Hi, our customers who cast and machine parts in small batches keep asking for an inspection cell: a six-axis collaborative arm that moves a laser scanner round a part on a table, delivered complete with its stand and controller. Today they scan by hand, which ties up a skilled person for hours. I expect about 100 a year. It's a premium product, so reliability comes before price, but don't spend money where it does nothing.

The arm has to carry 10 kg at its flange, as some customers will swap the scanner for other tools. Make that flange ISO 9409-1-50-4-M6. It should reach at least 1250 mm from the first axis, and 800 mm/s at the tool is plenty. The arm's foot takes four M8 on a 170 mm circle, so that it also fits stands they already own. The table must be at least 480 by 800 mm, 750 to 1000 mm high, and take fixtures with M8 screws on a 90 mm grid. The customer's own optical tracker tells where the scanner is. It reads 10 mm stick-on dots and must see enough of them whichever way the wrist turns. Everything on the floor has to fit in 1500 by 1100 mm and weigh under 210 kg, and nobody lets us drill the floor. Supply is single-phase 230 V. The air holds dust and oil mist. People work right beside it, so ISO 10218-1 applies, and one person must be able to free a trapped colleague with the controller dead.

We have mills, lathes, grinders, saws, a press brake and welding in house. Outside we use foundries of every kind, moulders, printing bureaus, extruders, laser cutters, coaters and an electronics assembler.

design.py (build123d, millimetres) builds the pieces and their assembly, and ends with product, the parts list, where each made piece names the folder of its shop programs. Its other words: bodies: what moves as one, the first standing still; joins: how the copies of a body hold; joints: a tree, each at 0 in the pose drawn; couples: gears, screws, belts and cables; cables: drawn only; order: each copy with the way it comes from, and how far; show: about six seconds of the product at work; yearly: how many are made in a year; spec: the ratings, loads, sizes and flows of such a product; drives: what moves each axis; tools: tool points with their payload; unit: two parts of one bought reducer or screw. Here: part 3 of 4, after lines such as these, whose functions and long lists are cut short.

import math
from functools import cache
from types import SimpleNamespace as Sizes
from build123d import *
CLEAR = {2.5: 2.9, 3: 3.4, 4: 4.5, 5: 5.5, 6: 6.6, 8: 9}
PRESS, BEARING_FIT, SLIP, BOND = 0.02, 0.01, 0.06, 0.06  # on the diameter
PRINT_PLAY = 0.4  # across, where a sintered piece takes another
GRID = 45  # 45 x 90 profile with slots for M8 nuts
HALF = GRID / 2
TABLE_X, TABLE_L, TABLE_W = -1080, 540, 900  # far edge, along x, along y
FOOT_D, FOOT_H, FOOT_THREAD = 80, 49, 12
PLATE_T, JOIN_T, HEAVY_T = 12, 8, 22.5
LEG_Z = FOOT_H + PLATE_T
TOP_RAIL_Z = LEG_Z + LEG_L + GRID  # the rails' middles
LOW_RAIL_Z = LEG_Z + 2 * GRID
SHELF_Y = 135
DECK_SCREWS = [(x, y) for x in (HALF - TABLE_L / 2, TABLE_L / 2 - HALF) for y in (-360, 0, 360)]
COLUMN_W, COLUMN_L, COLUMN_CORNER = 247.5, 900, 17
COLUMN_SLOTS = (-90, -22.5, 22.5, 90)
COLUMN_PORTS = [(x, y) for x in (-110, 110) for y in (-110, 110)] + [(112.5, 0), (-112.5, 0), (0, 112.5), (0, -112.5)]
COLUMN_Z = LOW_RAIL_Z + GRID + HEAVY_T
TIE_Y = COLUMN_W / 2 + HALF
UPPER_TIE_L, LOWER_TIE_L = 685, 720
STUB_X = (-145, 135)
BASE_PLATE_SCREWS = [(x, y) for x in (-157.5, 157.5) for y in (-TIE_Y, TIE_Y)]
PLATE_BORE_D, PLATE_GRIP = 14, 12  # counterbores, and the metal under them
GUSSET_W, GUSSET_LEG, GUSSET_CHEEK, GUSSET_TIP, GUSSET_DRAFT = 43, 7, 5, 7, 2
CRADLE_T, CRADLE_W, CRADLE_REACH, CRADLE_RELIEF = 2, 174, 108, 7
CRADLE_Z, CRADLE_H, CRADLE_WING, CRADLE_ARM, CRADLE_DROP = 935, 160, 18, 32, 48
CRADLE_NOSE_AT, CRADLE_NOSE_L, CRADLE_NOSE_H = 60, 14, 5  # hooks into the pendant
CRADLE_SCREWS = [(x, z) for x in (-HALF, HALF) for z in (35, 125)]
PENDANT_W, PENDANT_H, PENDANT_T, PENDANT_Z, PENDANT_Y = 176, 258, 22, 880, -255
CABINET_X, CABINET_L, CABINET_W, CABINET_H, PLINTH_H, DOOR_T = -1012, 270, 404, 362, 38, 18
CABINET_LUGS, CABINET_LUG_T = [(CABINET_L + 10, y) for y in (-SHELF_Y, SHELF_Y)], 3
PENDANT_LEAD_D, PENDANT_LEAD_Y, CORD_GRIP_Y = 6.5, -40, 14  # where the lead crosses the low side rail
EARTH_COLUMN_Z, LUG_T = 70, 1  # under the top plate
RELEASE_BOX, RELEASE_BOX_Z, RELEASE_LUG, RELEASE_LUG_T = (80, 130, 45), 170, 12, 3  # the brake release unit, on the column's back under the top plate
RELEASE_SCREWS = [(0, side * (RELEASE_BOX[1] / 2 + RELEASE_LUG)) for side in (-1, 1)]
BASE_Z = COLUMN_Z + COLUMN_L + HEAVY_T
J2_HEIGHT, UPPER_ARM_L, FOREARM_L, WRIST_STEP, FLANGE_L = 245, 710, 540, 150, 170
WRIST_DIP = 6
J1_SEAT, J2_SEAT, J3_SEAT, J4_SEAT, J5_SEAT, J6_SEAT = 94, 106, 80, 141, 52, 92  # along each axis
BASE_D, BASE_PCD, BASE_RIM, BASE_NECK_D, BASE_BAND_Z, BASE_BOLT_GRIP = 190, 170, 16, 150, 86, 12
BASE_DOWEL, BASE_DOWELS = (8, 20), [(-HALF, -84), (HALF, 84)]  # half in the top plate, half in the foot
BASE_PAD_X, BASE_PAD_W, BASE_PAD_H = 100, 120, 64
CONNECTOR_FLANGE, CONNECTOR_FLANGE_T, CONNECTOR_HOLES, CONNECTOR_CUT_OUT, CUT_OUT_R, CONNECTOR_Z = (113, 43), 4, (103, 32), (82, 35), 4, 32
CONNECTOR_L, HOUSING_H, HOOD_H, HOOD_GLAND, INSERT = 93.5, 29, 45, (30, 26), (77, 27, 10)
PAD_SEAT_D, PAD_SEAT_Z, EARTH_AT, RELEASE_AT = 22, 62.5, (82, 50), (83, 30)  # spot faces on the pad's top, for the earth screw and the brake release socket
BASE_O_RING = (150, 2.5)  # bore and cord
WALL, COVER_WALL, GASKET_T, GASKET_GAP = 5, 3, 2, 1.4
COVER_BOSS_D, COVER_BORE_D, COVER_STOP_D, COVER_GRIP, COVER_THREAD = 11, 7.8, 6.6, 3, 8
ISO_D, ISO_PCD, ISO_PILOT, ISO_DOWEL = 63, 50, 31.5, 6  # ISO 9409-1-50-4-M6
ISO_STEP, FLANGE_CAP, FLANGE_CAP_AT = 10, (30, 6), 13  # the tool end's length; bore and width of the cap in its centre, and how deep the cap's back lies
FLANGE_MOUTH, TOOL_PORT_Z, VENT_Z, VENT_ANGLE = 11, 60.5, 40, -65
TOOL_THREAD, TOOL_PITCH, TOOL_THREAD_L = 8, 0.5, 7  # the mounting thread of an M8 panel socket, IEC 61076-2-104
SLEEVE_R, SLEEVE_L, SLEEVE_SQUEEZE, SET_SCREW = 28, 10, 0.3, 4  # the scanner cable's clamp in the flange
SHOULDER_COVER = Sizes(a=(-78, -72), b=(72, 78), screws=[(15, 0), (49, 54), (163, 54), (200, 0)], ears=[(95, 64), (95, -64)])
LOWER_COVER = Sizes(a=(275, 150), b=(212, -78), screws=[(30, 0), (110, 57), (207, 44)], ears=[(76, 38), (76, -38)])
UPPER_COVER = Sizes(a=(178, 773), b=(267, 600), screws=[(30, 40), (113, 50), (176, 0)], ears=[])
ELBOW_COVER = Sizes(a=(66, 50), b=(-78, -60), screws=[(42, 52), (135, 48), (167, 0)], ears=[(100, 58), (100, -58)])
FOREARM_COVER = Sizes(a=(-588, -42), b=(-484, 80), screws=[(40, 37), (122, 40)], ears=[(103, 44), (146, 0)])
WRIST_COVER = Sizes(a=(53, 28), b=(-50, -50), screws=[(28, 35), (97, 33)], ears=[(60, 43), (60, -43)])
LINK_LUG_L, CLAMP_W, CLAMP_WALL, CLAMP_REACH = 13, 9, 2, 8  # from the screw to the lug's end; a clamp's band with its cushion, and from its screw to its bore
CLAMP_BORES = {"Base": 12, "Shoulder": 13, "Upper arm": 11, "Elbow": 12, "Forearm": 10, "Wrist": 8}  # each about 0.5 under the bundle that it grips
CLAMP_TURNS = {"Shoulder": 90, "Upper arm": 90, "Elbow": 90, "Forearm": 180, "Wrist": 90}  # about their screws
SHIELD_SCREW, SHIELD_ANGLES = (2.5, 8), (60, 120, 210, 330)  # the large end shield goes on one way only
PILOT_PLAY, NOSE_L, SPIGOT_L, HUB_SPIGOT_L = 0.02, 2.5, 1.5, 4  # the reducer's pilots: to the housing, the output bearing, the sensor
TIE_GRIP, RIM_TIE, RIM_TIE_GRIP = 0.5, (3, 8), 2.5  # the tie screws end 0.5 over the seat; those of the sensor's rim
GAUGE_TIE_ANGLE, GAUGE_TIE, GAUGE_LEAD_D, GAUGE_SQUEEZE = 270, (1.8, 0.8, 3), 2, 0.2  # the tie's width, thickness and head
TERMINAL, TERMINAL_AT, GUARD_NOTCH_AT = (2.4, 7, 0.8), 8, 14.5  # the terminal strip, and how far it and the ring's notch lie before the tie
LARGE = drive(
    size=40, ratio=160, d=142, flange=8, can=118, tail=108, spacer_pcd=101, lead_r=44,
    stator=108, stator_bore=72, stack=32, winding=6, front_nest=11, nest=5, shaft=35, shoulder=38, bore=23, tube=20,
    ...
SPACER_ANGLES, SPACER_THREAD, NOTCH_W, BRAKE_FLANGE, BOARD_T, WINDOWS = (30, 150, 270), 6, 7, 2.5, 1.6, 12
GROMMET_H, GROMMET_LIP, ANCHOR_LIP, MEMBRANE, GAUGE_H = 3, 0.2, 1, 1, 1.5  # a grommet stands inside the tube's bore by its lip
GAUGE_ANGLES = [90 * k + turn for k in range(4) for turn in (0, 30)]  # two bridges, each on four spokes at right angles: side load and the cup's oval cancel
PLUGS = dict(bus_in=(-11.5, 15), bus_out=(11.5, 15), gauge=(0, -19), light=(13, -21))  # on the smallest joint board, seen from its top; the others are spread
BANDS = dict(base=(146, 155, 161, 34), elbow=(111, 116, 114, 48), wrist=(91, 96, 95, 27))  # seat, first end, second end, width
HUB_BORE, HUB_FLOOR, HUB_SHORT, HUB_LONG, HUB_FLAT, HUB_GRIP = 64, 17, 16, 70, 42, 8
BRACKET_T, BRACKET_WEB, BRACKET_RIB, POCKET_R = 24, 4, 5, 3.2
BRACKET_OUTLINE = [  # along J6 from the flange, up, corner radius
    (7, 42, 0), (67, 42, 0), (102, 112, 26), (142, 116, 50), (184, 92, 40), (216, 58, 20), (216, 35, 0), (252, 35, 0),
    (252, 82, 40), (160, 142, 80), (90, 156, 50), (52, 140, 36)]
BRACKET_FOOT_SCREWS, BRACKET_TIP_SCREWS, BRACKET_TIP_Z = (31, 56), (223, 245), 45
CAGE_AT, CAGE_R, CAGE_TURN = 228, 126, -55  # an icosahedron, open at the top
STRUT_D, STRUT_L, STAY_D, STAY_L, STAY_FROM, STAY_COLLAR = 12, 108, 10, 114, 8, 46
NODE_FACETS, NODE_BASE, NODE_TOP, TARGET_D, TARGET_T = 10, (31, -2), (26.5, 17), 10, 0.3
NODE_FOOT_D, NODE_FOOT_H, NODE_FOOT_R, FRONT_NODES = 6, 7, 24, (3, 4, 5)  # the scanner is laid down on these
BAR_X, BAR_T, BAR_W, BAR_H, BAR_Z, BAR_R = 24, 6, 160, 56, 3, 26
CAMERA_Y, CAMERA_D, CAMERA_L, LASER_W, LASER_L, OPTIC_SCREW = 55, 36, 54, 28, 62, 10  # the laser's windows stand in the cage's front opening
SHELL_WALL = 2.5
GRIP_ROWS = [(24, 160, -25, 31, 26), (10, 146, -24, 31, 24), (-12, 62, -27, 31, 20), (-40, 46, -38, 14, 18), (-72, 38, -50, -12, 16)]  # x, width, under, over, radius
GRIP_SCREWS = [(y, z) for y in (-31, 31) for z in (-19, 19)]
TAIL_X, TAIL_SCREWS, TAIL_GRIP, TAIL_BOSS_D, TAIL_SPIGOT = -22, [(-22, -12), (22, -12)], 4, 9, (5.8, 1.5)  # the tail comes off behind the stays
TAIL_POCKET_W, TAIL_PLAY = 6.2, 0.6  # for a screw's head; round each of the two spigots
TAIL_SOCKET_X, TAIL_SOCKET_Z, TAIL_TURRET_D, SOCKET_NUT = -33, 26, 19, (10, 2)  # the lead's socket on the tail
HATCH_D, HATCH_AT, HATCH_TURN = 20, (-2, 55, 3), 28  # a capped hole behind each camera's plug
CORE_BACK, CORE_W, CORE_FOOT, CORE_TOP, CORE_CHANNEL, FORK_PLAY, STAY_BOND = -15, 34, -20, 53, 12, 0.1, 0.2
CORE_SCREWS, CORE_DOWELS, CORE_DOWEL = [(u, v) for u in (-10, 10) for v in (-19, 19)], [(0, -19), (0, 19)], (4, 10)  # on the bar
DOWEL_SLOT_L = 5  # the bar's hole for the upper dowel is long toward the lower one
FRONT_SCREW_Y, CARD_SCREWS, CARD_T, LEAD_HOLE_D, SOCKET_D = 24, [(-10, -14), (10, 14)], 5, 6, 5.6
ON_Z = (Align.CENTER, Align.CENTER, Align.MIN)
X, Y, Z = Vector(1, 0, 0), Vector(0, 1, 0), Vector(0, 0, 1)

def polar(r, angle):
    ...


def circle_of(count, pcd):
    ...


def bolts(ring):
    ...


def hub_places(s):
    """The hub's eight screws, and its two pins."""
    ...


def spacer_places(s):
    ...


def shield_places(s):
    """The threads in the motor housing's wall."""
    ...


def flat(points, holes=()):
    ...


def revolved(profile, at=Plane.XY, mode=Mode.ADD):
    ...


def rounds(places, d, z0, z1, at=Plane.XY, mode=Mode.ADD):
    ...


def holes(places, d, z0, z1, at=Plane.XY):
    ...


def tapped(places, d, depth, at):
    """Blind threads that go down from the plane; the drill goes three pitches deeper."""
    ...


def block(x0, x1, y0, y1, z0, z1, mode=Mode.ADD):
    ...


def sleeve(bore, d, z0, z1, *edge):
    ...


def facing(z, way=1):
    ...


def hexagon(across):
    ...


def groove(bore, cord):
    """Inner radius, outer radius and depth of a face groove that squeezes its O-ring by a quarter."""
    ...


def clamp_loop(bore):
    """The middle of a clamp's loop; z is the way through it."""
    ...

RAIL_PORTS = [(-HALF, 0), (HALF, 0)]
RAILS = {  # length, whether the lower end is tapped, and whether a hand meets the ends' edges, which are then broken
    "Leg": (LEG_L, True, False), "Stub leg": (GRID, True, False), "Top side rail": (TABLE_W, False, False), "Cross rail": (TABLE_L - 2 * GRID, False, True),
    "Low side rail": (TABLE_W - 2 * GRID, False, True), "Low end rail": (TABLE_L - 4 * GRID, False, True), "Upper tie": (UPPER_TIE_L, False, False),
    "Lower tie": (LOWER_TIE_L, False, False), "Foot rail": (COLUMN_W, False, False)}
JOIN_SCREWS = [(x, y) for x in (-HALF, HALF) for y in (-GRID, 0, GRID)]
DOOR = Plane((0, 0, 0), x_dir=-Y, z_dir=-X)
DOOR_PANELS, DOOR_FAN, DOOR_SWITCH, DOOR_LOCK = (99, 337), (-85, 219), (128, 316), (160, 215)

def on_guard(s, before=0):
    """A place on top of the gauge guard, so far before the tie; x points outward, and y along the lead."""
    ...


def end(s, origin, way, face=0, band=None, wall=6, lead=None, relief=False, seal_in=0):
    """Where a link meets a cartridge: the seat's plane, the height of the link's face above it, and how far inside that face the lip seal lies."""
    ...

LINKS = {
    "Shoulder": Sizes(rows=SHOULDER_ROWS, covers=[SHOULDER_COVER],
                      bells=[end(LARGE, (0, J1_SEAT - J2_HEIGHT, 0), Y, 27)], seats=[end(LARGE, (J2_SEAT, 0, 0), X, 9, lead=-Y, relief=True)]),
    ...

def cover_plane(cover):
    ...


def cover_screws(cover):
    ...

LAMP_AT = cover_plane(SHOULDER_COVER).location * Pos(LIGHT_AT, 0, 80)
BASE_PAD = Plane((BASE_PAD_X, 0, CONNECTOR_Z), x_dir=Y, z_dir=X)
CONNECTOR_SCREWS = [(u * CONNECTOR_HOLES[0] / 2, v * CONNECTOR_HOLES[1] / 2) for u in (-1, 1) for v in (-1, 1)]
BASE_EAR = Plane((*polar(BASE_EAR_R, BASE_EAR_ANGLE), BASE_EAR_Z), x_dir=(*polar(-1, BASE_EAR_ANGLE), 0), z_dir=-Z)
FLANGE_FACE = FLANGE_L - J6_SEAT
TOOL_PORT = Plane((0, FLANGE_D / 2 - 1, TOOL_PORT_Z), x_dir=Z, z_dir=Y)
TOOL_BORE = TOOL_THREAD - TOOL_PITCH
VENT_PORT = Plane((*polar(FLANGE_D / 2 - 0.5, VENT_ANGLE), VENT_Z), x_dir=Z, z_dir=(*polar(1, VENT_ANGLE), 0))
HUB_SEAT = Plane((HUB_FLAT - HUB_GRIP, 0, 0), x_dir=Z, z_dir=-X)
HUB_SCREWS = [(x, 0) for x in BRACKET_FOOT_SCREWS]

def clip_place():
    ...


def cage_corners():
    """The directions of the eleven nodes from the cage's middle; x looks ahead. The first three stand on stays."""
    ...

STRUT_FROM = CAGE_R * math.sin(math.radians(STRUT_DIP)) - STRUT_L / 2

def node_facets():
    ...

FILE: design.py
def make_stay():
    return sleeve(STAY_D - 2, STAY_D, 0, STAY_L)


def make_node_foot():
    with BuildPart() as p:
        revolved([(0, 0), (NODE_FOOT_D / 2, 0), (NODE_FOOT_D / 2 - 0.5, NODE_FOOT_H, 1), (0, NODE_FOOT_H)])
    return p.part


def make_reflector():
    with BuildPart() as p:
        rounds([(0, 0)], TARGET_D, 0, TARGET_T)
    return p.part


BAR = Plane((BAR_X, 0, BAR_Z), x_dir=Y, z_dir=X)
OPTICS = [(-CAMERA_Y, 0), (0, 0), (CAMERA_Y, 0)]
OPTIC_SCREWS = [(u + side * OPTIC_SCREW, 0) for u, _ in OPTICS for side in (-1, 1)]
BAR_TAPS = [(-FRONT_SCREW_Y, 0), (FRONT_SCREW_Y, 0)]
CARD = Plane((CORE_BACK, 0, 0), x_dir=-Y, z_dir=-X)

def make_optical_bar():
    """Holds both cameras and the laser head on one base. The cameras' toe-in lies inside them"""
    with BuildPart() as p:
        with BuildSketch():
            RectangleRounded(BAR_W, BAR_H, BAR_R)
        extrude(amount=BAR_T)
        holes(OPTIC_SCREWS + GRIP_SCREWS + CORE_SCREWS, CLEAR[3], 0, BAR_T)
        holes(OPTICS, LEAD_HOLE_D, 0, BAR_T)
        holes(BAR_TAPS, 3, 0, BAR_T)
        holes(CORE_DOWELS[:1], CORE_DOWEL[0] + PILOT_PLAY, 0, BAR_T)
        with BuildSketch(), Locations(CORE_DOWELS[1]):
            SlotOverall(DOWEL_SLOT_L, CORE_DOWEL[0] + PILOT_PLAY, rotation=90)
        extrude(amount=BAR_T, mode=Mode.SUBTRACT)
    return p.part


def stay_planes():
    return [Plane((0, 0, 0), z_dir=n) for n in cage_corners()[:3]]


FORK = Plane((-CAGE_AT, 0, BRACKET_TIP_Z), x_dir=X, z_dir=Y)
FORK_SCREWS, FORK_FLOOR = [(x, 0) for x in BRACKET_TIP_SCREWS], BRACKET_OUTLINE[6][1]


def make_scanner_core():
    """The metal that ties the cage's stays, the optical bar and the bracket together"""
    w, slot = CORE_W / 2, (BRACKET_T + FORK_PLAY) / 2
    with BuildPart() as p:
        block(CORE_BACK, BAR_X, -w, w, CORE_FOOT, CORE_TOP)
        block(CORE_BACK, BAR_X, -slot, slot, FORK_FLOOR, CORE_TOP, Mode.SUBTRACT)  # the bracket's tip stands on its floor
        block(BAR_X - CORE_CHANNEL, BAR_X, -w, w, BAR_Z - CORE_CHANNEL / 2, BAR_Z + CORE_CHANNEL / 2, Mode.SUBTRACT)  # for the laser's screws and lead
        holes(FORK_SCREWS, CLEAR[4], -w, w, FORK)
        tapped(CORE_SCREWS, 3, 8, BAR)
        holes(CORE_DOWELS, CORE_DOWEL[0] - PRESS, -CORE_DOWEL[1] / 2, 0, BAR)
        tapped(CARD_SCREWS, 3, 7, CARD)
        for at in stay_planes():
            holes([(0, 0)], STAY_D + STAY_BOND, STAY_FROM, 40, at)
    return p.part


def make_scanner_front():
    with BuildPart() as p:
        for z, less in ((0, 0), (24, 8)):
            with BuildSketch(Plane.XY.offset(z)):
                RectangleRounded(BAR_W - less, BAR_H - less, BAR_R - less / 2)
        loft()
        with Locations((-CAMERA_Y, 0, 10), (CAMERA_Y, 0, 10)):
            Cone(25, 21.5, CAMERA_L - 8, align=ON_Z)
        with BuildSketch(Plane.XY.offset(10)):
            RectangleRounded(LASER_W + 10, LASER_W + 14, 8)
        extrude(amount=LASER_L - 11, taper=2.5)
        with BuildSketch():
            RectangleRounded(BAR_W - 10, BAR_H - 10, BAR_R - 5)
        extrude(amount=20, taper=8, mode=Mode.SUBTRACT)
        rounds(BAR_TAPS, 9.6, 0, 21)
        holes(OPTICS[::2], CAMERA_D + 0.8, 0, CAMERA_L + 2)
        with BuildSketch():
            RectangleRounded(LASER_W + 0.8, LASER_W + 0.8, 5.4)
        extrude(amount=LASER_L + 2, mode=Mode.SUBTRACT)
        holes(BAR_TAPS, CLEAR[3], 0, 12)
        holes(BAR_TAPS, 6.2, 5, LASER_L)
    return p.part


TAIL = Plane((TAIL_X, 0, 0), x_dir=-Y, z_dir=-X)
HATCHES = [Plane((HATCH_AT[0], side * HATCH_AT[1], HATCH_AT[2]), x_dir=Z, z_dir=(*polar(-1, -side * HATCH_TURN), 0)) for side in (-1, 1)]
CARD_SOCKET = Plane((CORE_BACK - 14, -7.5, 4), x_dir=Y, z_dir=-X)


def grip_body(wall):
    with BuildPart() as p:
        for k, (x, w, z0, z1, r) in enumerate(GRIP_ROWS):
            with BuildSketch(Plane((x + wall * (k == len(GRIP_ROWS) - 1), 0, (z0 + z1) / 2), x_dir=Y, z_dir=X)):
                RectangleRounded(w - 4 * wall, z1 - z0 - 2 * wall, r - wall)
        loft(ruled=True)
    return p.part


def make_scanner_grip():
    """The rear shell, a cover that carries nothing: the core and the stays pass through it with play, which soft silicone closes. It stays on for good;
    the card and its plugs are reached through its open back, and the cameras' plugs through its two hatches."""
    w, (spigot_d, spigot_l) = CORE_W / 2 + PRINT_PLAY, TAIL_SPIGOT
    with BuildPart() as room:
        add(grip_body(SHELL_WALL))
        holes(GRIP_SCREWS, 8, -40, 1, BAR)
        holes(TAIL_SCREWS, TAIL_BOSS_D, -12, 1, TAIL)
    with BuildPart() as p:
        add(grip_body(0))
        for at in stay_planes():
            rounds([(0, 0)], STAY_D + 6.4, 20, STAY_COLLAR, at)
        add(room.part.solids().sort_by(SortBy.VOLUME)[-1], mode=Mode.SUBTRACT)
        split(bisect_by=TAIL, keep=Keep.BOTTOM)
        for at in HATCHES:
            rounds([(0, 0)], HATCH_D + 4, -6, 0, at)
            holes([(0, 0)], HATCH_D, -7, 0, at)
        block(CORE_BACK - PRINT_PLAY, BAR_X, -w, w, 0, CORE_TOP, Mode.SUBTRACT)
        holes(GRIP_SCREWS, 2.3, -9, 0, BAR)
        holes(TAIL_SCREWS, 2.3, -12, 0, TAIL)
        holes(TAIL_SCREWS, spigot_d + TAIL_PLAY, -spigot_l - 0.3, 0, TAIL)
        for at in stay_planes():
            holes([(0, 0)], STAY_D + 1.5, 0, 60, at)
    return p.part


def make_scanner_tail():
    """A closed cap over the card, with the socket for the scanner's lead. It comes off inside the finished cage."""
    socket, (spigot_d, spigot_l) = [(TAIL_SOCKET_X, 0)], TAIL_SPIGOT
    with BuildPart() as room:
        add(grip_body(SHELL_WALL))
        holes(TAIL_SCREWS, TAIL_BOSS_D, -1, 60, TAIL)
    with BuildPart() as p:
        add(grip_body(0))
        rounds(socket, TAIL_TURRET_D, 0, TAIL_SOCKET_Z)
        add(room.part.solids().sort_by(SortBy.VOLUME)[-1], mode=Mode.SUBTRACT)
        split(bisect_by=TAIL)
        holes(socket, TAIL_TURRET_D - 4, 0, TAIL_SOCKET_Z - SHELL_WALL)
        holes(socket, TOOL_THREAD + PRINT_PLAY, 0, TAIL_SOCKET_Z)
        rounds(TAIL_SCREWS, spigot_d, -spigot_l, 0, TAIL)
        holes(TAIL_SCREWS, CLEAR[3], -spigot_l, TAIL_GRIP, TAIL)
        with BuildSketch(TAIL.offset(TAIL_GRIP)):  # the pockets are open to the sides, so that no thin lip stands over them
            for u, v in TAIL_SCREWS:
                SlotCenterPoint((1.5 * u, v), (u, v), TAIL_POCKET_W)
        extrude(amount=60, mode=Mode.SUBTRACT)
    return p.part


def make_camera():
    """A bezel, a ring of eight lamps, and the lens."""
    r, face = CAMERA_D / 2, CAMERA_L - 2
    with BuildPart() as p:
        revolved([(0, 0), (r, 0), (r, CAMERA_L), (r - 1.5, CAMERA_L), (r - 1.5, CAMERA_L - 0.6), (r - 3, CAMERA_L - 0.6), (r - 4, face), (r - 8, face), (r - 9, face - 4), (0, face - 2)])
        rounds(circle_of(8, CAMERA_D - 12), 2.4, face, face + 0.8)
        holes(OPTIC_SCREWS[2:4], 3, 0, 7)
        rounds([(0, 0)], SOCKET_D, -BAR_T - 9, 0)
    return p.part


def make_laser_head():
    """Three windows in a six-sided bezel."""
    with BuildPart() as p:
        with BuildSketch():
            RectangleRounded(LASER_W, LASER_W, 5)
        extrude(amount=LASER_L - 2)
        extrude(Pos(0, 0, LASER_L - 2) * flat(hexagon(LASER_W - 4)), 2, dir=Z)
        holes(circle_of(3, 12), 8, LASER_L - 3, LASER_L)
        rounds([(0, 0)], SOCKET_D, -BAR_T - 8, 0)
        holes(OPTIC_SCREWS[2:4], 3, 0, 7)
    return p.part


def make_scanner_card():
    """A processor module whose heat spreader is screwed to the core's back, at z = 0."""
    with BuildPart() as p:
        block(-14, 14, -19, 19, 0, CARD_T)
        block(2, 13, 0, 8, CARD_T, CORE_BACK - CARD_SOCKET.origin.X)
        holes(CARD_SCREWS, CLEAR[3], 0, CARD_T)
    return p.part


# ================================================================ where each copy stands, and the order of work
PLACES, BODIES, JOINS, ORDER, SLOT_NUTS, RAIL_WAYS = {}, {"stand": []}, [], [], {}, {}


def place(piece, at, body="stand"):
    PLACES.setdefault(piece, []).append(at.location if isinstance(at, Plane) else at)
    name = f"{piece}-{len(PLACES[piece])}"
    BODIES.setdefault(body, []).append(name)
    return name


def numbers(v):
    return [round(c, 4) for c in Vector(v)]


def put(names, way, travel):
    return {"put": [names] if isinstance(names, str) else list(names), "from": numbers(Vector(way).normalized()), "travel": travel}


def group(name, first, steps, way, travel):
    """What is built on the bench and then goes in as one."""
    return [{"group": name, "steps": [{"put": [first]}, *steps]}, put("@" + name, way, travel)]


def screws(d, length, at, spots, z, body="stand", kind="Screw"):
    return [place(f"{kind} M{d}x{length}", at.location * Pos(x, y, z), body) for x, y in spots]


def slot_nut(rail_name, on, normal):
    SLOT_NUTS[rail_name].append(place("Slot nut", Plane(on, x_dir=RAIL_WAYS[rail_name][0], z_dir=normal)))


def set_rail(piece, start, along, wide, way, travel=100):
    name = place(piece, Plane(start, x_dir=wide, z_dir=along))
    SLOT_NUTS[name], RAIL_WAYS[name] = [], (Vector(along), COLUMN_L if piece == "Column" else RAILS[piece][0], way, travel, [])
    ORDER.append(name)  # it stands for the rail with its nuts, which are slid in first
    return name


def bolt_down(at, spots, thickness, rails, length, kind="Countersunk screw"):
    """Screws through a plate whose underside is the plane, each into a nut in its rail."""
    for spot, rail_name in zip(spots, rails):
        slot_nut(rail_name, at.from_local_coords(spot), at.z_dir)
    ORDER.append(put(screws(8, length, at, spots, thickness, kind=kind), at.z_dir, 40))


def set_lug(piece, at, rail_name):
    ORDER.append(put(place(piece, at), at.z_dir, 20))
    bolt_down(at, [(0, 0)], LUG_T, [rail_name], 14, "Screw")


def set_gussets(corners):
    """Each is (corner, one way, the other way, the rail that the first lies on, that of the second); None is a tapped plate."""
    bodies, bolt_steps = {}, []
    for corner, a, b, rail_a, rail_b in corners:
        corner = Vector(corner)
        bodies.setdefault(tuple(a + b), []).append(place("Gusset", Plane(corner, x_dir=a, z_dir=a.cross(b))))
        for along, out, rail_name in ((a, b, rail_a), (b, a, rail_b)):
            bolt_steps.append(put(screws(8, 20, Plane(corner + along * HALF, z_dir=out), [(0, 0)], GUSSET_LEG), out, 50))
            if rail_name:
                slot_nut(rail_name, corner + along * HALF, out)
    ORDER.extend(put(names, way, 50) for way, names in bodies.items())
    ORDER.extend(bolt_steps)


def set_leg(piece, x, y):
    leg, under = set_rail(piece, (x, y, LEG_Z), Z, X, Z), Plane((x, y, LEG_Z), x_dir=X, z_dir=-Z)
    plate, stem, pad = place("Foot plate", under), place("Foot stem", Pos(x, y, 0)), place("Foot pad", Pos(x, y, 0))
    lock = place("Lock nut M12", Pos(x, y, FOOT_H - 6))
    RAIL_WAYS[leg][4].extend([put(plate, -Z, 20), put(screws(8, 25, under, RAIL_PORTS, PLATE_T, kind="Countersunk screw"), -Z, 30),
                              {"group": "foot of " + leg, "steps": [{"put": [stem, pad]}, put(lock, Z, 45)]}, put("@foot of " + leg, -Z, 45)])
    return leg


def set_cap(rail_name, at):
    cap = place("End cap", at)
    JOINS.append([cap, rail_name, "press"])
    ORDER.append(put(cap, at.z_dir, 20))


EARTH_ON_COLUMN = Plane((COLUMN_SLOTS[-1], COLUMN_W / 2, BASE_Z - HEAVY_T - EARTH_COLUMN_Z), x_dir=Z, z_dir=Y)
RELEASE_ON_COLUMN = Plane((COLUMN_W / 2, HALF, BASE_Z - HEAVY_T - RELEASE_BOX_Z), x_dir=Y, z_dir=X)
RELEASE_ON_BASE = Plane((*RELEASE_AT, BASE_Z + PAD_SEAT_Z))
EARTH_ON_SHELF = {sy: Plane((CABINET_X + CABINET_L + 40, sy * (SHELF_Y - HALF), LOW_RAIL_Z + HALF), x_dir=Z, z_dir=Y * -sy) for sy in (-1, 1)}
EARTH_ON_BASE = Plane((*EARTH_AT, BASE_Z + PAD_SEAT_Z), x_dir=Y, z_dir=Z)


def lay_out_stand():
    mid, w, l, sides = TABLE_X + TABLE_L / 2, TABLE_W / 2, TABLE_L / 2, (-1, 1)
    corners = [(sx, sy) for sx in sides for sy in sides]
    top, low, edge = TOP_RAIL_Z - GRID, LOW_RAIL_Z + GRID, TABLE_X + TABLE_L
    legs = {(sx, sy): set_leg("Leg", mid + sx * (l - GRID), sy * (w - HALF)) for sx, sy in corners}
    low_end = {sy: set_rail("Low end rail", (mid - l + 2 * GRID, sy * (w - HALF), LOW_RAIL_Z), X, Z, Y * sy) for sy in sides}
    low_side = {sx: set_rail("Low side rail", (mid + sx * (l - HALF), GRID - w, LOW_RAIL_Z), Y, Z, X * sx) for sx in sides}
    shelf = {sy: set_rail("Cross rail", (mid - l + GRID, sy * SHELF_Y, LOW_RAIL_Z), X, Z, Z) for sy in sides}
    set_gussets([((mid + sx * (l - 2 * GRID), sy * (w - HALF), low), X * -sx, Z, low_end[sy], legs[sx, sy]) for sx, sy in corners]
                + [((edge - HALF, sy * (w - GRID), low), Y * -sy, Z, low_side[1], legs[1, sy]) for sy in sides]
                + [((TABLE_X + GRID, sy * (w - GRID), LOW_RAIL_Z + HALF), Y * -sy, X, low_side[-1], legs[-1, sy]) for sy in sides]
                + [((mid + sx * (l - GRID), sy * (SHELF_Y + HALF), LOW_RAIL_Z + HALF), X * -sx, Y * sy, shelf[sy], low_side[sx]) for sx, sy in corners])
    set_lug("Cord grip", Plane((edge - HALF, PENDANT_LEAD_Y - CORD_GRIP_Y, low)), low_side[1])
    top_side = {sx: set_rail("Top side rail", (mid + sx * (l - HALF), -w, TOP_RAIL_Z), Y, Z, Z) for sx in sides}
    top_end = {sy: set_rail("Cross rail", (mid - l + GRID, sy * (w - HALF), TOP_RAIL_Z), X, Z, Z) for sy in (-1, 0, 1)}
    set_gussets([((mid + sx * (l - 2 * GRID), sy * (w - HALF), top), X * -sx, -Z, top_end[sy], legs[sx, sy]) for sx, sy in corners]
                + [((mid + sx * (l - HALF), sy * (w - GRID), top), Y * -sy, -Z, top_side[sx], legs[sx, sy]) for sx, sy in corners]
                + [((mid + sx * (l - GRID), -HALF, TOP_RAIL_Z - HALF), X * -sx, -Y, top_end[0], top_side[sx]) for sx in sides])
    for sx, sy in corners:
        set_cap(top_side[sx], Plane((mid + sx * (l - HALF), sy * w, TOP_RAIL_Z), x_dir=Z, z_dir=Y * sy))

    stubs = {(x, sy): set_leg("Stub leg", x, sy * TIE_Y) for x in STUB_X for sy in sides}
    lower = {sy: set_rail("Lower tie", (edge, sy * TIE_Y, LOW_RAIL_Z), X, Z, Z) for sy in sides}
    cross = set_rail("Foot rail", (STUB_X[1] + HALF, -COLUMN_W / 2, LOW_RAIL_Z), Y, Z, Z)
    for x, sy, out in [(x, sy, sy) for x in STUB_X for sy in sides] + [(STUB_X[0], sy, -sy) for sy in sides]:
        at = Plane((x, sy * TIE_Y + out * HALF, LOW_RAIL_Z - HALF), x_dir=X * -out, z_dir=Y * out)
        ORDER.append(put(place("Joining plate", at), at.z_dir, 20))
        bolt_down(at, JOIN_SCREWS, JOIN_T, [stubs[x, sy] if v < 0 else lower[sy] for _, v in JOIN_SCREWS], 20)
    set_gussets([((STUB_X[1] - GRID, sy * TIE_Y, LEG_Z + GRID), -X, -Z, lower[sy], stubs[STUB_X[1], sy]) for sy in sides]
                + [((STUB_X[1] + HALF, sy * COLUMN_W / 2, LEG_Z + GRID), Y * -sy, -Z, cross, stubs[STUB_X[1], sy]) for sy in sides]
                + [((edge, sy * COLUMN_W / 2, LOW_RAIL_Z + HALF), X, Y * -sy, lower[sy], low_side[1]) for sy in sides])
    ORDER.append(put(place("Base plate", facing(low)), Z, 30))
    bolt_down(facing(low), BASE_PLATE_SCREWS, PLATE_GRIP, [lower[1 if y > 0 else -1] for _, y in BASE_PLATE_SCREWS], 25, "Screw")
    column, h = set_rail("Column", (0, 0, COLUMN_Z), Z, X, Z), COLUMN_W / 2
    set_gussets([(out * h + Z.cross(out) * s + Z * COLUMN_Z, out, Z, None, column) for out in (X, Y, -X, -Y) for s in COLUMN_SLOTS[::3]])
    upper = {sy: set_rail("Upper tie", (edge, sy * TIE_Y, TOP_RAIL_Z), X, Z, Y * sy) for sy in sides}
    set_gussets([((s, sy * h, TOP_RAIL_Z + sz * GRID), Y * sy, Z * sz, upper[sy], column) for s in COLUMN_SLOTS[::3] for sy, sz in corners]
                + [((edge, sy * h, TOP_RAIL_Z - HALF), X, Y * -sy, upper[sy], top_side[1]) for sy in sides])
    for sy in sides:
        set_cap(upper[sy], Plane((edge + UPPER_TIE_L, sy * TIE_Y, TOP_RAIL_Z), x_dir=Z, z_dir=X))
    for sy in sides:  # these caps cover the sawn ends behind the joining plates
        set_cap(lower[sy], Plane((edge + LOWER_TIE_L, sy * TIE_Y, LOW_RAIL_Z), x_dir=Z, z_dir=X))
    deck = Plane((mid, 0, TOP_RAIL_Z + GRID))
    ORDER.append(put(place("Deck", deck), Z, 30))
    bolt_down(deck, DECK_SCREWS, PLATE_T, [top_side[1 if x > 0 else -1] for x, _ in DECK_SCREWS], 25)
    ORDER.append(put(place("Top plate", facing(BASE_Z - HEAVY_T)), Z, 30))
    ORDER.append(put(screws(8, 25, facing(BASE_Z - HEAVY_T), COLUMN_PORTS, PLATE_GRIP), Z, 40))
    dowels = [place("Dowel {}x{}".format(*BASE_DOWEL), Pos(x, y, BASE_Z - BASE_DOWEL[1] / 2)) for x, y in BASE_DOWELS]
    JOINS.extend([dowel, "Top plate-1", "press"] for dowel in dowels)
    ORDER.append(put(dowels, Z, 20))

    back = Plane((0, -h, CRADLE_Z), x_dir=X, z_dir=-Y)
    cradle = place("Cradle", back)
    ORDER.append(put(cradle, -Y, 50))
    bolt_down(back, CRADLE_SCREWS, CRADLE_T, [column] * 4, 14, "Screw")
    pendant = [place(n, Pos(0, PENDANT_Y, PENDANT_Z)) for n in ("Pendant holder", "Pendant tablet", "Stop button")]
    at = Pos(CABINET_X, 0, low)
    controller = [place("Controller cabinet", at), place("Controller door", at), *(place("Controller panel", at * Pos(0, 0, z)) for z in DOOR_PANELS),
                  place("Controller socket", at * Plane.XZ.offset(CABINET_W / 2 + 22).location * Pos(196, PLINTH_H + 28))]
    controller += [place("Controller " + n, at * DOOR.location * Pos(*spot)) for n, spot in (("fan guard", DOOR_FAN), ("isolator", DOOR_SWITCH), ("lock", DOOR_LOCK))]
    JOINS.append([pendant[0], cradle, "rests"])
    lift = CRADLE_NOSE_H + 1
    ORDER.extend([{"put": pendant, "path": [[0, 0, lift], [0, -130, 0]]}, put(controller, -X, 400)])
    bolt_down(Plane(at), CABINET_LUGS, CABINET_LUG_T, [shelf[sy] for sy in sides], 14, "Screw")
    ORDER.append(put(place("Brake release unit", RELEASE_ON_COLUMN), X, 20))
    bolt_down(RELEASE_ON_COLUMN, RELEASE_SCREWS, RELEASE_LUG_T, [column] * 2, 14, "Screw")
    set_lug("Earth lug", EARTH_ON_COLUMN, column)
    for sy in sides:
        set_lug("Earth lug", EARTH_ON_SHELF[sy], shelf[sy])

    steps = []
    for step in ORDER:
        if isinstance(step, str):
            along, length, way, travel, more = RAIL_WAYS[step]
            steps += group(step + " with nuts", step, [put(SLOT_NUTS[step], along, length + 20), *more], way, travel)
        else:
            steps.append(step)
    ORDER[:] = steps


SHOULDER_AT = Plane((0, 0, BASE_Z + J2_HEIGHT), x_dir=Y, z_dir=X)
ELBOW_AT = Plane((0, 0, BASE_Z + J2_HEIGHT + UPPER_ARM_L))
WRIST_AT = Plane(ELBOW_AT.location * Pos(-FOREARM_L, -WRIST_STEP, 0) * Rot(0, -WRIST_DIP, 0))
LINK_AT = {"Shoulder": SHOULDER_AT, "Upper arm": SHOULDER_AT, "Elbow": ELBOW_AT, "Forearm": ELBOW_AT, "Wrist": WRIST_AT}


def joint(name, host, seat, output, bell, limit, speed):
    """The cartridge stands on a seat of one link and carries a bell of the next. "turned" is the plane of its output."""
    e = LINKS[host].seats[seat] if host in LINKS else end(LARGE, (0, 0, BASE_Z + J1_SEAT), Z, lead=Y)
    at = Plane(LINK_AT.get(host, Plane.XY).location * Plane(e.at.origin, x_dir=e.lead.cross(e.at.z_dir), z_dir=e.at.z_dir).location)
    turned = Plane(LINK_AT[output].location * LINKS[output].bells[bell].at.location) if output in LINKS else at
    return Sizes(name=name, s=e.s, at=at, turned=turned, host=host.lower(), output=output.lower(), limit=limit, speed=speed, copies={})


J1, J2, J3, J4, J5, J6 = JOINTS = [
    joint("J1", "Stand", 0, "Shoulder", 0, 190, 120),
    joint("J2", "Shoulder", 0, "Upper arm", 0, 180, 120),
    joint("J3", "Elbow", 0, "Upper arm", 1, 270, 180),
    joint("J4", "Elbow", 1, "Forearm", 0, 190, 180),
    joint("J5", "Forearm", 0, "Wrist", 0, 180, 180),
    joint("J6", "Wrist", 0, "Flange", 0, 225, 180)]
FLANGE_AT = J6.at.offset(FLANGE_FACE)
CAGE = Plane(FLANGE_AT.from_local_coords((0, 0, CAGE_AT)), x_dir=FLANGE_AT.z_dir, z_dir=FLANGE_AT.x_dir)


def board_plane(j):
    """The joint board's underside; z points away from the motor."""
    return Plane(j.at.offset(j.s.board).location * Rot(0, 180, 0))


def set_cartridge(j):
    """Builds a joint on the bench, where its tie screws hold it together, and bolts it to its link's seat. The front bearing goes in before
    the stator; the shaft is then pressed into it on a guide mandrel, while a sleeve through the seal's bore backs up the inner ring."""
    s, at, rear, rotor, front, back, c = j.s, j.at, board_plane(j), j.name + " rotor", j.at.z_dir, -j.at.z_dir, j.copies
    for body, parts in ((j.host, ("Motor housing", "End shield", "Stator", "Brake body", "Circular spline", "Roller outer ring", "Read head")),
                        (rotor, ("Rotor shaft", "Magnet rotor", "Brake disc", "Encoder hub", "Motor encoder ring", "Wave generator")),
                        (j.output, ("Flexspline", "Roller inner ring", "Torque sensor", "Cable tube", "Cable grommet", "Output encoder ring"))):
        c.update({part: place(f"{part} {s.size}", j.turned if body == j.output else at, body) for part in parts})
    shaft, hub, tube, sensor, housing = (c[part] for part in ("Rotor shaft", "Encoder hub", "Cable tube", "Torque sensor", "Motor housing"))
    seal, washer = place(f"Shaft seal {s.size}", at.offset(s.nose - s.seal_w), j.host), place(f"Wave washer {s.size}", at.offset(s.washer), j.host)
    balls = [(place(f"Ball inner ring {s.size}", at.offset(z), rotor), place(f"Ball outer ring {s.size}", at.offset(z), j.host)) for z in (s.front_bearing, s.rear_bearing)]
    guide = [place(f"Tube bearing {ring} {s.tube}", at.offset(s.tube_bearing), body) for ring, body in (("inner", j.output), ("outer", rotor))]
    tube_seal = place(f"Tube seal {s.tube}", at.offset(s.tube_seal_z), rotor)
    gauges = [place("Strain gauge", j.turned.location * Rot(0, 0, angle) * Pos(s.window_pcd / 2, 0, s.web), j.output) for angle in GAUGE_ANGLES]
    guard = place(f"Gauge guard {s.size}", j.turned, j.output)
    terminal, tie = (place(piece, j.turned.location * on_guard(s, before).location, j.output) for piece, before in (("Gauge terminal", TERMINAL_AT), ("Gauge tie", 0)))
    spacers = [place(f"Spacer {s.size}", rear.location * Pos(x, y, s.board - s.shield + BRAKE_FLANGE), j.host) for x, y in spacer_places(s)]
    board, anchor = place(f"Joint board {s.size}", rear, j.host), place(f"Cable anchor {s.tube}", rear, j.host)
    socket, motor_plug = (place(piece, rear.location * Pos(0, s.socket_r), j.host) for piece in ("Motor socket", "Motor plug"))
    (d, length), (hub_screws, hub_pins) = s.pin, hub_places(s)
    pins = [place(f"Dowel {d}x{length}", on.location * Pos(*spot, z - length / 2), body) for on, spot, z, body in ((at, s.seat_pin, 0, j.host), (j.turned, s.rim_pin, s.out, j.output))]
    drive_pins = [place("Hub pin {}x{}".format(*s.hub_pin), j.turned.location * Pos(*spot, s.web - s.hub_pin[1]), j.output) for spot in hub_pins]
    JOINS.extend([[c["Stator"], housing, "glue"], [seal, housing, "press"], [pins[0], housing, "press"], [tube_seal, c["Wave generator"], "press"],
                  [guide[1], hub, "press"], [guide[0], tube, "glue"], [c["Motor encoder ring"], hub, "glue"], [c["Output encoder ring"], tube, "glue"],
                  [anchor, board, "press"], [socket, board, "snap"], [terminal, guard, "glue"], [tie, guard, "tie"], *([pin, c["Flexspline"], "glue"] for pin in drive_pins),
                  *([part, sensor, "glue"] for part in (*gauges, guard, c["Cable grommet"])), *([part, sensor, "press"] for part in (tube, pins[1], *drive_pins)),
                  *([part, shaft, "press"] for part in (c["Magnet rotor"], c["Brake disc"], c["Wave generator"], hub, balls[0][0], balls[1][0]))])
    shield_screws = [put(screws(*SHIELD_SCREW, rear, shield_places(s), s.board - s.shield, j.host), back, 15)] if s.wide else []  # with threadlocker
    ORDER.extend(group(j.name + " cartridge", housing, [
        put(washer, back, 70), put(balls[0], back, 70), put(c["Stator"], back, 65), *group(j.name + " shaft", shaft, [put(c["Magnet rotor"], back, 80)], back, 90),
        put(seal, front, 25), put(c["End shield"], back, 35), *shield_screws, put(balls[1], back, 25), put([c["Brake body"], c["Brake disc"]], back, 25), put(spacers, back, 30),
        *group(j.name + " encoder hub", hub, [put(guide, back, 10), put(c["Motor encoder ring"], back, 10)], back, 25),
        put(c["Wave generator"], front, 25), put(tube_seal, front, 10), put([c["Circular spline"], c["Flexspline"]], front, 30),
        put([c["Roller outer ring"], c["Roller inner ring"]], front, 20), put(screws(s.outer[0], s.tie_l, at, s.ties, s.tie_top, j.host), front, 75),
        *group(j.name + " sensor", sensor, [put([tube, *drive_pins], back, 20), put([*gauges, c["Cable grommet"], pins[1]], front, 25)], front, 170),
        put(screws(*RIM_TIE, j.turned, s.rim_ties, s.out - s.rim + RIM_TIE_GRIP, j.output), front, 20),
        put(screws(*s.hub[:2], j.turned, hub_screws, s.web, j.output), front, 40),
        *group(j.name + " guard", guard, [put(terminal, front, 5), {"put": [tie], "in_place": "tied"}], front, 25),
        put(c["Output encoder ring"], back, 15), put(c["Read head"], back, 10),
        *group(j.name + " board", board, [put([anchor, socket], front, 15)], back, 20),
        put(screws(2.5, 10, rear, spacer_places(s), BOARD_T, j.host), back, 15), put(pins[0], back, 15)], front, 110))
    ORDER.append(put(screws(*s.outer[:2], at, bolts(s.outer), s.roller_top, j.host), front, 90))
    ORDER.append(put(motor_plug, back, 12))


def lip_seal(j, piece, face, body, seal_in=0):
    seal = place(f"Lip seal {j.s.size}", j.at.offset(face + seal_in), body)
    JOINS.append([seal, piece, "press"])
    return put(seal, -j.at.z_dir, 10 + seal_in)


def link_screws(j):
    """J4's go down the forearm, on a long straight bit."""
    return put(screws(*j.s.link[:2], j.turned, bolts(j.s.link), j.s.out + j.s.floor_t, j.output), j.at.z_dir, 400 if j is J4 else 40)


def set_link(name, *joints):
    """Slides a link with its lip seals over the reducer of the first joint."""
    piece = place(name, LINK_AT[name], name.lower())
    seals = [lip_seal(j, piece, e.face, name.lower(), e.seal_in) for j, e in zip(joints, LINKS[name].bells)]
    ORDER.extend([*group(name.lower() + " with seal", piece, seals, joints[0].at.z_dir, 90), link_screws(joints[0])])
    return piece


def set_band(piece, link_piece, j, z, travel=50):
    name = place(piece, j.at.offset(z), j.host)
    JOINS.append([name, link_piece, "glue"])
    ORDER.append(put(name, j.at.z_dir, travel))


def ear_planes(link, cover):
    """The planes of a link's earth lug and of its harness clamp."""
    parting = LINK_AT[link].location * cover_plane(cover).location
    return [Plane(parting * Location((u, v, 0), turn)) for (u, v), turn in zip(cover.ears, (-90, CLAMP_TURNS[link]))]


def clamp_plane(link):
    """The upper arm's cover is shallow, so its clamp is turned over and hangs beside the ear."""
    if link == "Base":
        return Plane(Pos(0, 0, BASE_Z) * BASE_EAR.location)
    ear = ear_planes(link, LINKS[link].covers[0])[1]
    return Plane(ear.offset(LUG_T).location * Rot(180, 0, 0)) if link == "Upper arm" else ear


def clamp_name(link):
    return "Harness clamp" + f" {CLAMP_BORES[link]}" * (link != "Upper arm")


def set_cover(stem, link, cover):
    at, body = Plane(LINK_AT[link].location * cover_plane(cover).location), link.lower()
    if cover.ears:
        ORDER.append(put([place("Link earth lug", ear_planes(link, cover)[0], body), place(clamp_name(link), clamp_plane(link), body)], at.z_dir, 40))
        ORDER.append(put(screws(4, 8, at, cover.ears, LUG_T, body), at.z_dir, 40))
    shell = place(stem + " cover", LINK_AT[link], body)
    ORDER.append(put(place(stem + " gasket", at, body), at.z_dir, 100))
    if cover is SHOULDER_COVER:
        lens, lamp = place("Status lens", SHOULDER_AT, body), place("Status lamp", SHOULDER_AT.location * LAMP_AT, body)
        JOINS.extend([[lens, shell, "glue"], [lamp, lens, "glue"]])
        ORDER.extend(group("cover with light", shell, [put(lens, at.z_dir, 40), put(lamp, -at.z_dir, 90)], at.z_dir, 100))
    else:
        ORDER.append(put(shell, at.z_dir, 100))
    ORDER.append(put(screws(4, 12, at, cover_screws(cover), GASKET_GAP + COVER_GRIP, body), at.z_dir, 60))

def set_base():
    """The base is fitted out on the bench, where J1's plugs and the harness clamp are reached through its open foot; then it is bolted down."""
    foot, pad, ear = facing(BASE_Z), Plane(Pos(0, 0, BASE_Z) * BASE_PAD.location), clamp_plane("Base")
    base, stand, ORDER[:] = place("Base", foot), ORDER[:], []
    set_cartridge(J1)
    ORDER.extend([put(place("Base connector", pad), X, 30), put(screws(4, 12, pad, CONNECTOR_SCREWS, CONNECTOR_FLANGE_T), X, 50),
                  put(place("Release socket", RELEASE_ON_BASE), Z, 20), put(place(clamp_name("Base"), ear), -Z, 30), put(screws(4, 8, ear, [(0, 0)], LUG_T), -Z, 30),
                  put(place("Base O-ring", foot.offset(groove(*BASE_O_RING)[2] / 2)), -Z, 10)])  # greased into its groove
    ORDER[:] = [*stand, *group("base with J1", base, ORDER[:], Z, 30), put(screws(8, 25, foot, circle_of(4, BASE_PCD), BASE_BOLT_GRIP), Z, 110),
                put(place("Earth lug", EARTH_ON_BASE), Z, 20), put(screws(8, 14, EARTH_ON_BASE, [(0, 0)], LUG_T), Z, 50)]
    set_band("Base band", base, J1, BASE_BAND_Z - J1_SEAT, 100)
    ORDER.extend([put(place("Base connector hood", pad), X, 30), put(place("Release plug", RELEASE_ON_BASE), Z, 12)])


def lay_out_arm():
    set_base()
    set_link("Shoulder", J1)
    set_cartridge(J2)
    set_link("Upper arm", J2, J3)
    arm, ORDER[:] = ORDER[:], []
    elbow = place("Elbow", ELBOW_AT, "elbow")
    set_cartridge(J3)
    ORDER[:] = [*arm, *group("elbow with J3", elbow, ORDER[:], -J3.at.z_dir, 90), link_screws(J3)]
    set_band("Elbow band", elbow, J4, -LINKS["Elbow"].seats[1].band[1])
    set_cartridge(J4)
    set_link("Forearm", J4)
    set_cartridge(J5)
    wrist = set_link("Wrist", J5)
    set_band("Wrist band", wrist, J6, LINKS["Wrist"].seats[0].face - BANDS["wrist"][3])
    set_cartridge(J6)
    flange = place("Flange unit", J6.at, "flange")
    fittings = [(place(n, J6.at.location * at.location, "flange"), Plane(J6.at.location * at.location).z_dir) for n, at in (("Tool connector", TOOL_PORT), ("Vent plug", VENT_PORT))]
    grip = place("Clamp sleeve", J6.at.location * Plane((0, SLEEVE_R, TOOL_PORT_Z), x_dir=X, z_dir=Y).location, "flange")
    set_screw = place("Set screw M4x4", J6.at.location * Pos(0, SLEEVE_R, TOOL_PORT_Z + TOOL_BORE / 2 - SLEEVE_SQUEEZE + SET_SCREW), "flange")  # with thread sealant
    steps = [lip_seal(J6, flange, FLANGE_MOUTH, "flange"), put(grip, J6.at.y_dir, 30), *(put(n, way, 15) for n, way in fittings)]
    cap = place("Flange cap", FLANGE_AT.offset(-FLANGE_CAP_AT), "flange")
    JOINS.append([cap, flange, "press"])
    ORDER.extend([*group("flange with seal", flange, steps, J6.at.z_dir, 60), link_screws(J6), put(set_screw, J6.at.z_dir, 20), put(cap, J6.at.z_dir, 20)])
    for stem, link, cover in (("Shoulder", "Shoulder", SHOULDER_COVER), ("Lower arm", "Upper arm", LOWER_COVER), ("Upper arm", "Upper arm", UPPER_COVER),
                              ("Elbow", "Elbow", ELBOW_COVER), ("Forearm", "Forearm", FOREARM_COVER), ("Wrist", "Wrist", WRIST_COVER)):
        set_cover(stem, link, cover)


def lay_out_scanner():
    body, ahead, up, side = "flange", CAGE.x_dir, CAGE.z_dir, CAGE.y_dir
    hub, seat = place("Bracket hub", FLANGE_AT, body), Plane(FLANGE_AT.location * HUB_SEAT.location)
    dowel = place("Dowel 6x20", FLANGE_AT.location * Pos(ISO_PCD / 2, 0, -6), body)
    bracket = place("Bracket", Plane(FLANGE_AT.origin, x_dir=ahead, z_dir=-side), body)
    clip = place("Cable clip", PLACES["Bracket"][0] * clip_place().location, body)
    JOINS.extend([[dowel, hub, "press"], [clip, bracket, "glue"]])
    ORDER.extend(group("bracket on hub", hub, [put(dowel, -ahead, 25), put(bracket, up, 20), put(clip, up, 20), put(screws(6, 20, seat, HUB_SCREWS, 0, body), -up, 90)], ahead, 20))
    ORDER.append(put(screws(6, 25, FLANGE_AT, circle_of(4, ISO_PCD), HUB_FLOOR, body), ahead, 50))

    bar_at = Plane(CAGE.location * BAR.location)
    face, behind = bar_at.offset(BAR_T), Plane(bar_at.location * Rot(0, 180, 0))
    bar, core, grip = place("Optical bar", bar_at, body), place("Scanner core", CAGE, body), place("Scanner grip", CAGE, body)
    optics = [place("Camera" if u else "Laser head", face.location * Pos(u, v), body) for u, v in OPTICS]
    card_at = Plane(CAGE.location * CARD.location)
    dowels = [place("Dowel {}x{}".format(*CORE_DOWEL), bar_at.location * Pos(u, v, -CORE_DOWEL[1] / 2), body) for u, v in CORE_DOWELS]
    JOINS.extend([dowel, core, "press"] for dowel in dowels)
    steps = [put(optics, ahead, 20), put(screws(3, 12, behind, OPTIC_SCREWS, 0, body), -ahead, 20),
             *group("core with card", core, [put(dowels, ahead, 15), put(place("Scanner card", card_at, body), -ahead, 20),
                                             put(screws(3, 10, card_at, CARD_SCREWS, CARD_T, body), -ahead, 25)], -ahead, 20),
             put(screws(3, 12, face, CORE_SCREWS, 0, body), ahead, 80), put(grip, -ahead, 60),
             put([place("Tapping screw", face.location * Pos(u, v), body) for u, v in GRIP_SCREWS], ahead, 80),
             put(place("Scanner front", face, body), ahead, 70), put(screws(3, 10, face, BAR_TAPS, 5, body), ahead, 70)]
    for hatch in (Plane(CAGE.location * at.location) for at in HATCHES):
        hatch_cap = place("Sealing cap", hatch.offset(-4), body)
        JOINS.append([hatch_cap, grip, "press"])
        steps.append(put(hatch_cap, hatch.z_dir, 10))
    ways = [CAGE.from_local_coords(n) - CAGE.origin for n in cage_corners()]
    stays = [place("Stay", Plane(CAGE.origin + n * STAY_FROM, z_dir=n), body) for n in ways[:3]]
    steps += [put(stay, n, 50) for stay, n in zip(stays, ways)]
    JOINS.extend([stay, core, "glue"] for stay in stays)
    waiting = {k: stays[k:k + 1] for k in range(len(ways))}
    for k, n in enumerate(ways):
        near = [i for i, m in enumerate(ways) if 0.4 < m.dot(n) < 0.5]
        at = Plane(CAGE.origin + n * CAGE_R, x_dir=ways[near[0]] - n * n.dot(ways[near[0]]), z_dir=n)
        node = place("Target node", at, body)
        targets = [place("Reflector", at.location * facet, body) for facet in node_facets()]
        if k in FRONT_NODES:
            outward = (ahead - n * n.dot(ahead)).normalized()
            targets.append(place("Node foot", Plane(at.origin + outward * NODE_FOOT_R + n * NODE_TOP[1], z_dir=n), body))
        steps += group(node + " with reflectors", node, [put(targets, n, 25)], n, 30)
        for i in (i for i in near if i > k):
            along = (ways[i] - n).normalized()
            strut = place("Strut", Plane(at.origin + along * STRUT_FROM, z_dir=along), body)
            steps.append(put(strut, along, 130))
            waiting[k].append(strut)
            waiting[i].append(strut)
        JOINS.extend([part, node, "glue"] for part in targets + waiting[k])
    tail_at, turret = Plane(CAGE.location * TAIL.location), CAGE.location * Pos(TAIL_SOCKET_X, 0, TAIL_SOCKET_Z)
    socket, nut = place("Tool connector", turret, body), place("Socket nut", turret * Pos(0, 0, -SHELL_WALL - SOCKET_NUT[1]), body)
    steps += [{"group": "tail with socket", "steps": [{"put": [place("Scanner tail", CAGE, body)]}, put(socket, up, 15), put(nut, -up, 20)]},
              {"put": ["@tail with socket"], "path": [numbers(-ahead * 12), numbers(up * 160)]},
              put([place("Tapping screw", tail_at.location * Pos(u, v, TAIL_GRIP), body) for u, v in TAIL_SCREWS], -ahead, 120)]
    ORDER.extend(group("scanner", bar, steps, -up, 150))
    fork = Plane(CAGE.location * FORK.location)
    ORDER.append(put(screws(4, 40, fork, FORK_SCREWS, CORE_W / 2, body), side, 150))
    ORDER.append(put([place("Lock nut M4", fork.location * Pos(x, 0, -CORE_W / 2) * Rot(180, 0, 0), body) for x, _ in FORK_SCREWS], -side, 150))


lay_out_stand()
lay_out_arm()
lay_out_scanner()


def copies(piece, shape):
    return [at * shape for at in PLACES[piece]]


# ================================================================ harness
# In the arm each lead is a loose twist of ETFE cores of 1.5 at most, without a jacket, and together they fill a third of a tube.
# Each casting has one clamp, and every lead that twists passes it before any plug or lug. Between two clamps lie a joint's tube and a service loop,
# long enough to keep the twist under 360 degrees a metre at the end of the joint's range.
LEAD_D = {"J1": 3.6, "J2": 3.6, "J3": 3.2, "J4": 2.5, "J5": 2.5, "J6": 2.5, "encoder": 2.5, "bus": 3.4, "scanner": 4, "earth": 2.2, "gauge": GAUGE_LEAD_D}
LANES = {"gauge": (0, 0), **dict(zip(("scanner", "J5", "J5 encoder", "bus", "J6", "J6 encoder", "earth"), circle_of(7, 6.4))),
         **dict(zip(("J4 encoder", "J2", "J2 encoder", "J3", "J3 encoder", "J4"), circle_of(6, 11.4)))}  # place in the bundle
FRAMES = {"Base": facing(BASE_Z), **LINK_AT}
STATION_BEND, COIL_STEP, GAUGE_COIL_PITCH = 30, 60, GAUGE_LEAD_D + 0.2
GAUGE_INWARD = [(1.05, 65, 1), (0.65, 100, 0)]  # from the coil to the tube: part of its radius, angle, rise


def helix(at, r, start, angle, z0, z1):
    count = round(abs(angle) / COIL_STEP)
    return [at.from_local_coords((*polar(r, start + angle * k / count), z0 + (z1 - z0) * k / count)) for k in range(count + 1)]


def service_coil(j, *sizes):
    """Behind a joint and round its axis: radius, first angle, angle turned, first and last height."""
    return [FRAMES[j.host.capitalize()].to_local_coords(p) for p in helix(j.at, *sizes)]


# The places that the bundle passes in each casting, before its clamp and after it, and which way it goes through that clamp.
WAYS = {
    "Base": ([(42, -35, 10)], [(-10, -51, 9), (-23, -24, 12), (-13, -9, 8), (-5, -3, 12)], -1),
    "Shoulder": ([(0, -45, -22), (-19, -24, -48), (-36, 24, -45), (-9, 53, -29), (20, 52, 31)], [(-53, -26, 22), (-50, -22, -3), (-33, -12, -14)], 1),
    "Upper arm": ([(236, -34, -12), (253, -36, 4), (257, -8, 29)], [(222, 300, 8), (215, 655, 0), (185, 703, 0)], -1),
    "Elbow": ([(18, -29, 2), (36, -27, 23), (23, -10, 43)], [(-32, -33, 26), (-38, -17, 4)], -1),
    "Forearm": ([(-338, 19, 18), (-458, 38, 33), (-503, 60, 21)], [(-477, 39, -36), (-421, 0, -11), (-421, 16, 12), (-480, 48, 14), (-534, 42, 2)], -1),
    "Wrist": ([(7, 2, -13), (-1, -37, 0), (-8, -35, 18)],
              [(19, -1, 31), (14, 25, 17), *service_coil(J6, 24.5, 135, 840, -109, -133), (42, -20, 7), (39, -3, 14), (19, 12, 3)], 1)}
# The places that single leads pass between a clamp and their plug or lug.
BRANCHES = {
    "J1": [(62, 36, 33), (44, 50, 14), (2, 49, 9)], "J1 encoder": [(69, -13, 32), (45, -20, 10), (45, -8, 8)], "J1 bus in": [(76, 14, 22), (20, 21, 8)],
    "J1 bus out": [(35, -15, 7)], "J1 gauge": [(28, -15, 3)], "release": [(56, 28, 12)],
    "J2 encoder": [(-20, -18, 51), (-7, -27, 51)], "J2 bus in": [(-24, -21, 48)], "J2 bus out": [(1, 11, 44)], "Shoulder earth in": [(-32, -1, 4)],
    "Upper arm earth in": [(253, 94, 15)], "Upper arm earth out": [(245, 61, 12)],
    "J3": [(-21, -40, 28)], "J3 encoder": [(-23, -35, 16), (-13, -28, 10)], "J3 bus in": [(-21, -31, 35), (-14, -39, 23)], "J3 gauge": [(-27, -19, 21)],
    "J4": [(-26, -38, 32)], "J4 encoder": [(-43, -5, -8)], "J4 bus in": [(-24, -22, -13)], "J4 bus out": [(4, -5, 13), (5, -5, 34)],
    "J4 gauge": [(-39, 31, 50)], "Elbow earth in": [(-18, -34, 21)],
    "J5": [(-534, 67, -22), (-541, 60, -13)], "J5 bus in": [(-517, 59, -22), (-524, 52, -20)], "J5 bus out": [(-522, 52, 18), (-511, 63, 17)],
    "J5 gauge": [(-528, 57, 16)], "Forearm earth out": [(-518, 40, 19)],
    "J6 encoder": [(30, 10, 16), (16, 13, 9)], "J6 bus in": [(15, -5, 32), (18, 2, 29), (13, 12, 15)], "J6 gauge": [(0, -27, 27), (3, -24, 3)], "Wrist earth in": [(17, 2, 2)]}
EARTH_GREEN = "#7a9a20 rubber"


def body_of(link):
    return "stand" if link == "Base" else link.lower()


def host_of(j):
    return "Base" if j is J1 else j.host.capitalize()


def point(body, at, spot, way):
    return [body, numbers(at.from_local_coords(spot)), numbers((at.from_local_coords(way) - at.origin).normalized())]


def back_along(way):
    return [[body, spot, [-c for c in heading]] for body, spot, heading in way[::-1]]


def lay(start, places, finish, frame=Plane.XY):
    """Joins two ways by a smooth curve through some places."""
    (body, a, leaving), (_, b, arriving), between = start[-1], finish[0], []
    curve, count = Edge.make_spline([a, *map(frame.from_local_coords, places), b], [leaving, arriving], scale=False), 16 * (len(places) + 1)
    for t in (k / count for k in range(1, count - 1)):
        if (curve % t).get_angle(Vector(leaving)) > STATION_BEND or (curve @ t - Vector(a)).length > STATION_BEND:
            a, leaving = curve @ t, curve % t
            between.append([body, numbers(a), numbers(leaving)])
    return [*start, *between, *finish]


def tube_ends(j):
    """The grommet in a joint's board and the mouth of its output, in the order in which the harness meets them."""
    ends = [point(j.host, j.at, (0, 0, j.s.board), Z), point(j.output, j.at, (0, 0, j.s.web + GROMMET_H), Z)]
    return back_along(ends) if j is J3 else ends


def clamp_ends(link):
    loop, way = Plane(clamp_plane(link).location * clamp_loop(CLAMP_BORES[link]).location), WAYS[link][2]
    return [point(body_of(link), loop, (0, 0, side * way * (CLAMP_W / 2 + 1)), Z * way) for side in (-1, 1)]


def connector_pin(y, z=0):
    return [point("stand", FRAMES["Base"], (BASE_PAD_X - INSERT[2], y, CONNECTOR_Z + z), -X)]


def trunk_sections():
    """The bundle's sections from the base outward, untwisted as the arm stands, each with the bore that it must pass;
    and the numbers of those at which it enters each clamp and each tube."""
    middle, entries, bores, sections, across, before = connector_pin(-20), {}, {}, [], Y, -X
    for (link, (first, then, _)), j in zip(WAYS.items(), JOINTS):
        middle = lay(middle, first, clamp_ends(link), FRAMES[link])
        entries[link] = len(middle) - 2
        middle = lay(middle, then, tube_ends(j), FRAMES[link])
        entries[j.name] = len(middle) - 2
        bores.update({entries[link] + k: CLAMP_BORES[link] for k in (0, 1)})
    for k, (body, spot, way) in enumerate(middle):
        way = Vector(way).normalized()
        across, before = across - (before + way) * (across.dot(way) / (1 + before.dot(way))), way
        sections.append((body, Plane(spot, x_dir=across, z_dir=way), bores.get(k, LARGE.tube_bore)))
    return sections, entries


TRUNK, ENTRY = trunk_sections()


def trunk(lane, first, last):
    """A lead's way from one section to another. A clamp gathers the outer leads in."""
    d, spot = LEAD_D[lane.split()[-1]], Vector(LANES[lane])
    return [point(body, at, spot * min(1, (bore - d) / 2 / max(spot.length, 1)), Z) for body, at, bore in TRUNK[first:last + 1]]


def plug(j, name, aside=0):
    """The way into a plug on a joint board's top."""
    x, y = (c * j.s.spread for c in PLUGS[name])
    return [point(j.host, board_plane(j), (x + aside, y, BOARD_T + up), -Z) for up in (6, 0)]


def branch(name, link, start, finish):
    return lay(start, BRANCHES.get(name, []), finish, FRAMES[link])


def cable(d, way, finish="black rubber"):
    return {"d": d, "finish": finish, "through": way}


def gauge_lead(j):
    """From its terminal through the tie, up into a coil over the hub's screws, and back through the joint's tube and the clamp behind it to the board."""
    s, link, (r, turns), rest = j.s, host_of(j), j.s.coil, (GAUGE_LEAD_D - GAUGE_SQUEEZE) / 2
    tied = [point(j.output, Plane(j.turned.location * on_guard(s, before).location), (0, 0, rest), Y) for before in (TERMINAL_AT - TERMINAL[1] / 2, -GAUGE_TIE[0])]
    low, start = s.web + s.hub[0] / 2 + 5.5, GAUGE_TIE_ANGLE + 180
    top = low + turns * GAUGE_COIL_PITCH
    places = [*helix(j.turned, s.neck_r, GAUGE_TIE_ANGLE + 45, 60, low - 1, low), *helix(j.turned, r, start, 360 * turns, low, top),
              *(j.turned.from_local_coords((*polar(part * r, start + angle), top + rise)) for part, angle, rise in GAUGE_INWARD)]
    tube = trunk("gauge", ENTRY["J3"], ENTRY[link] + 1) if j is J3 else back_along(trunk("gauge", ENTRY[link], ENTRY[j.name] + 1))
    return branch(j.name + " gauge", link, lay(tied, places, tube), plug(j, "gauge"))
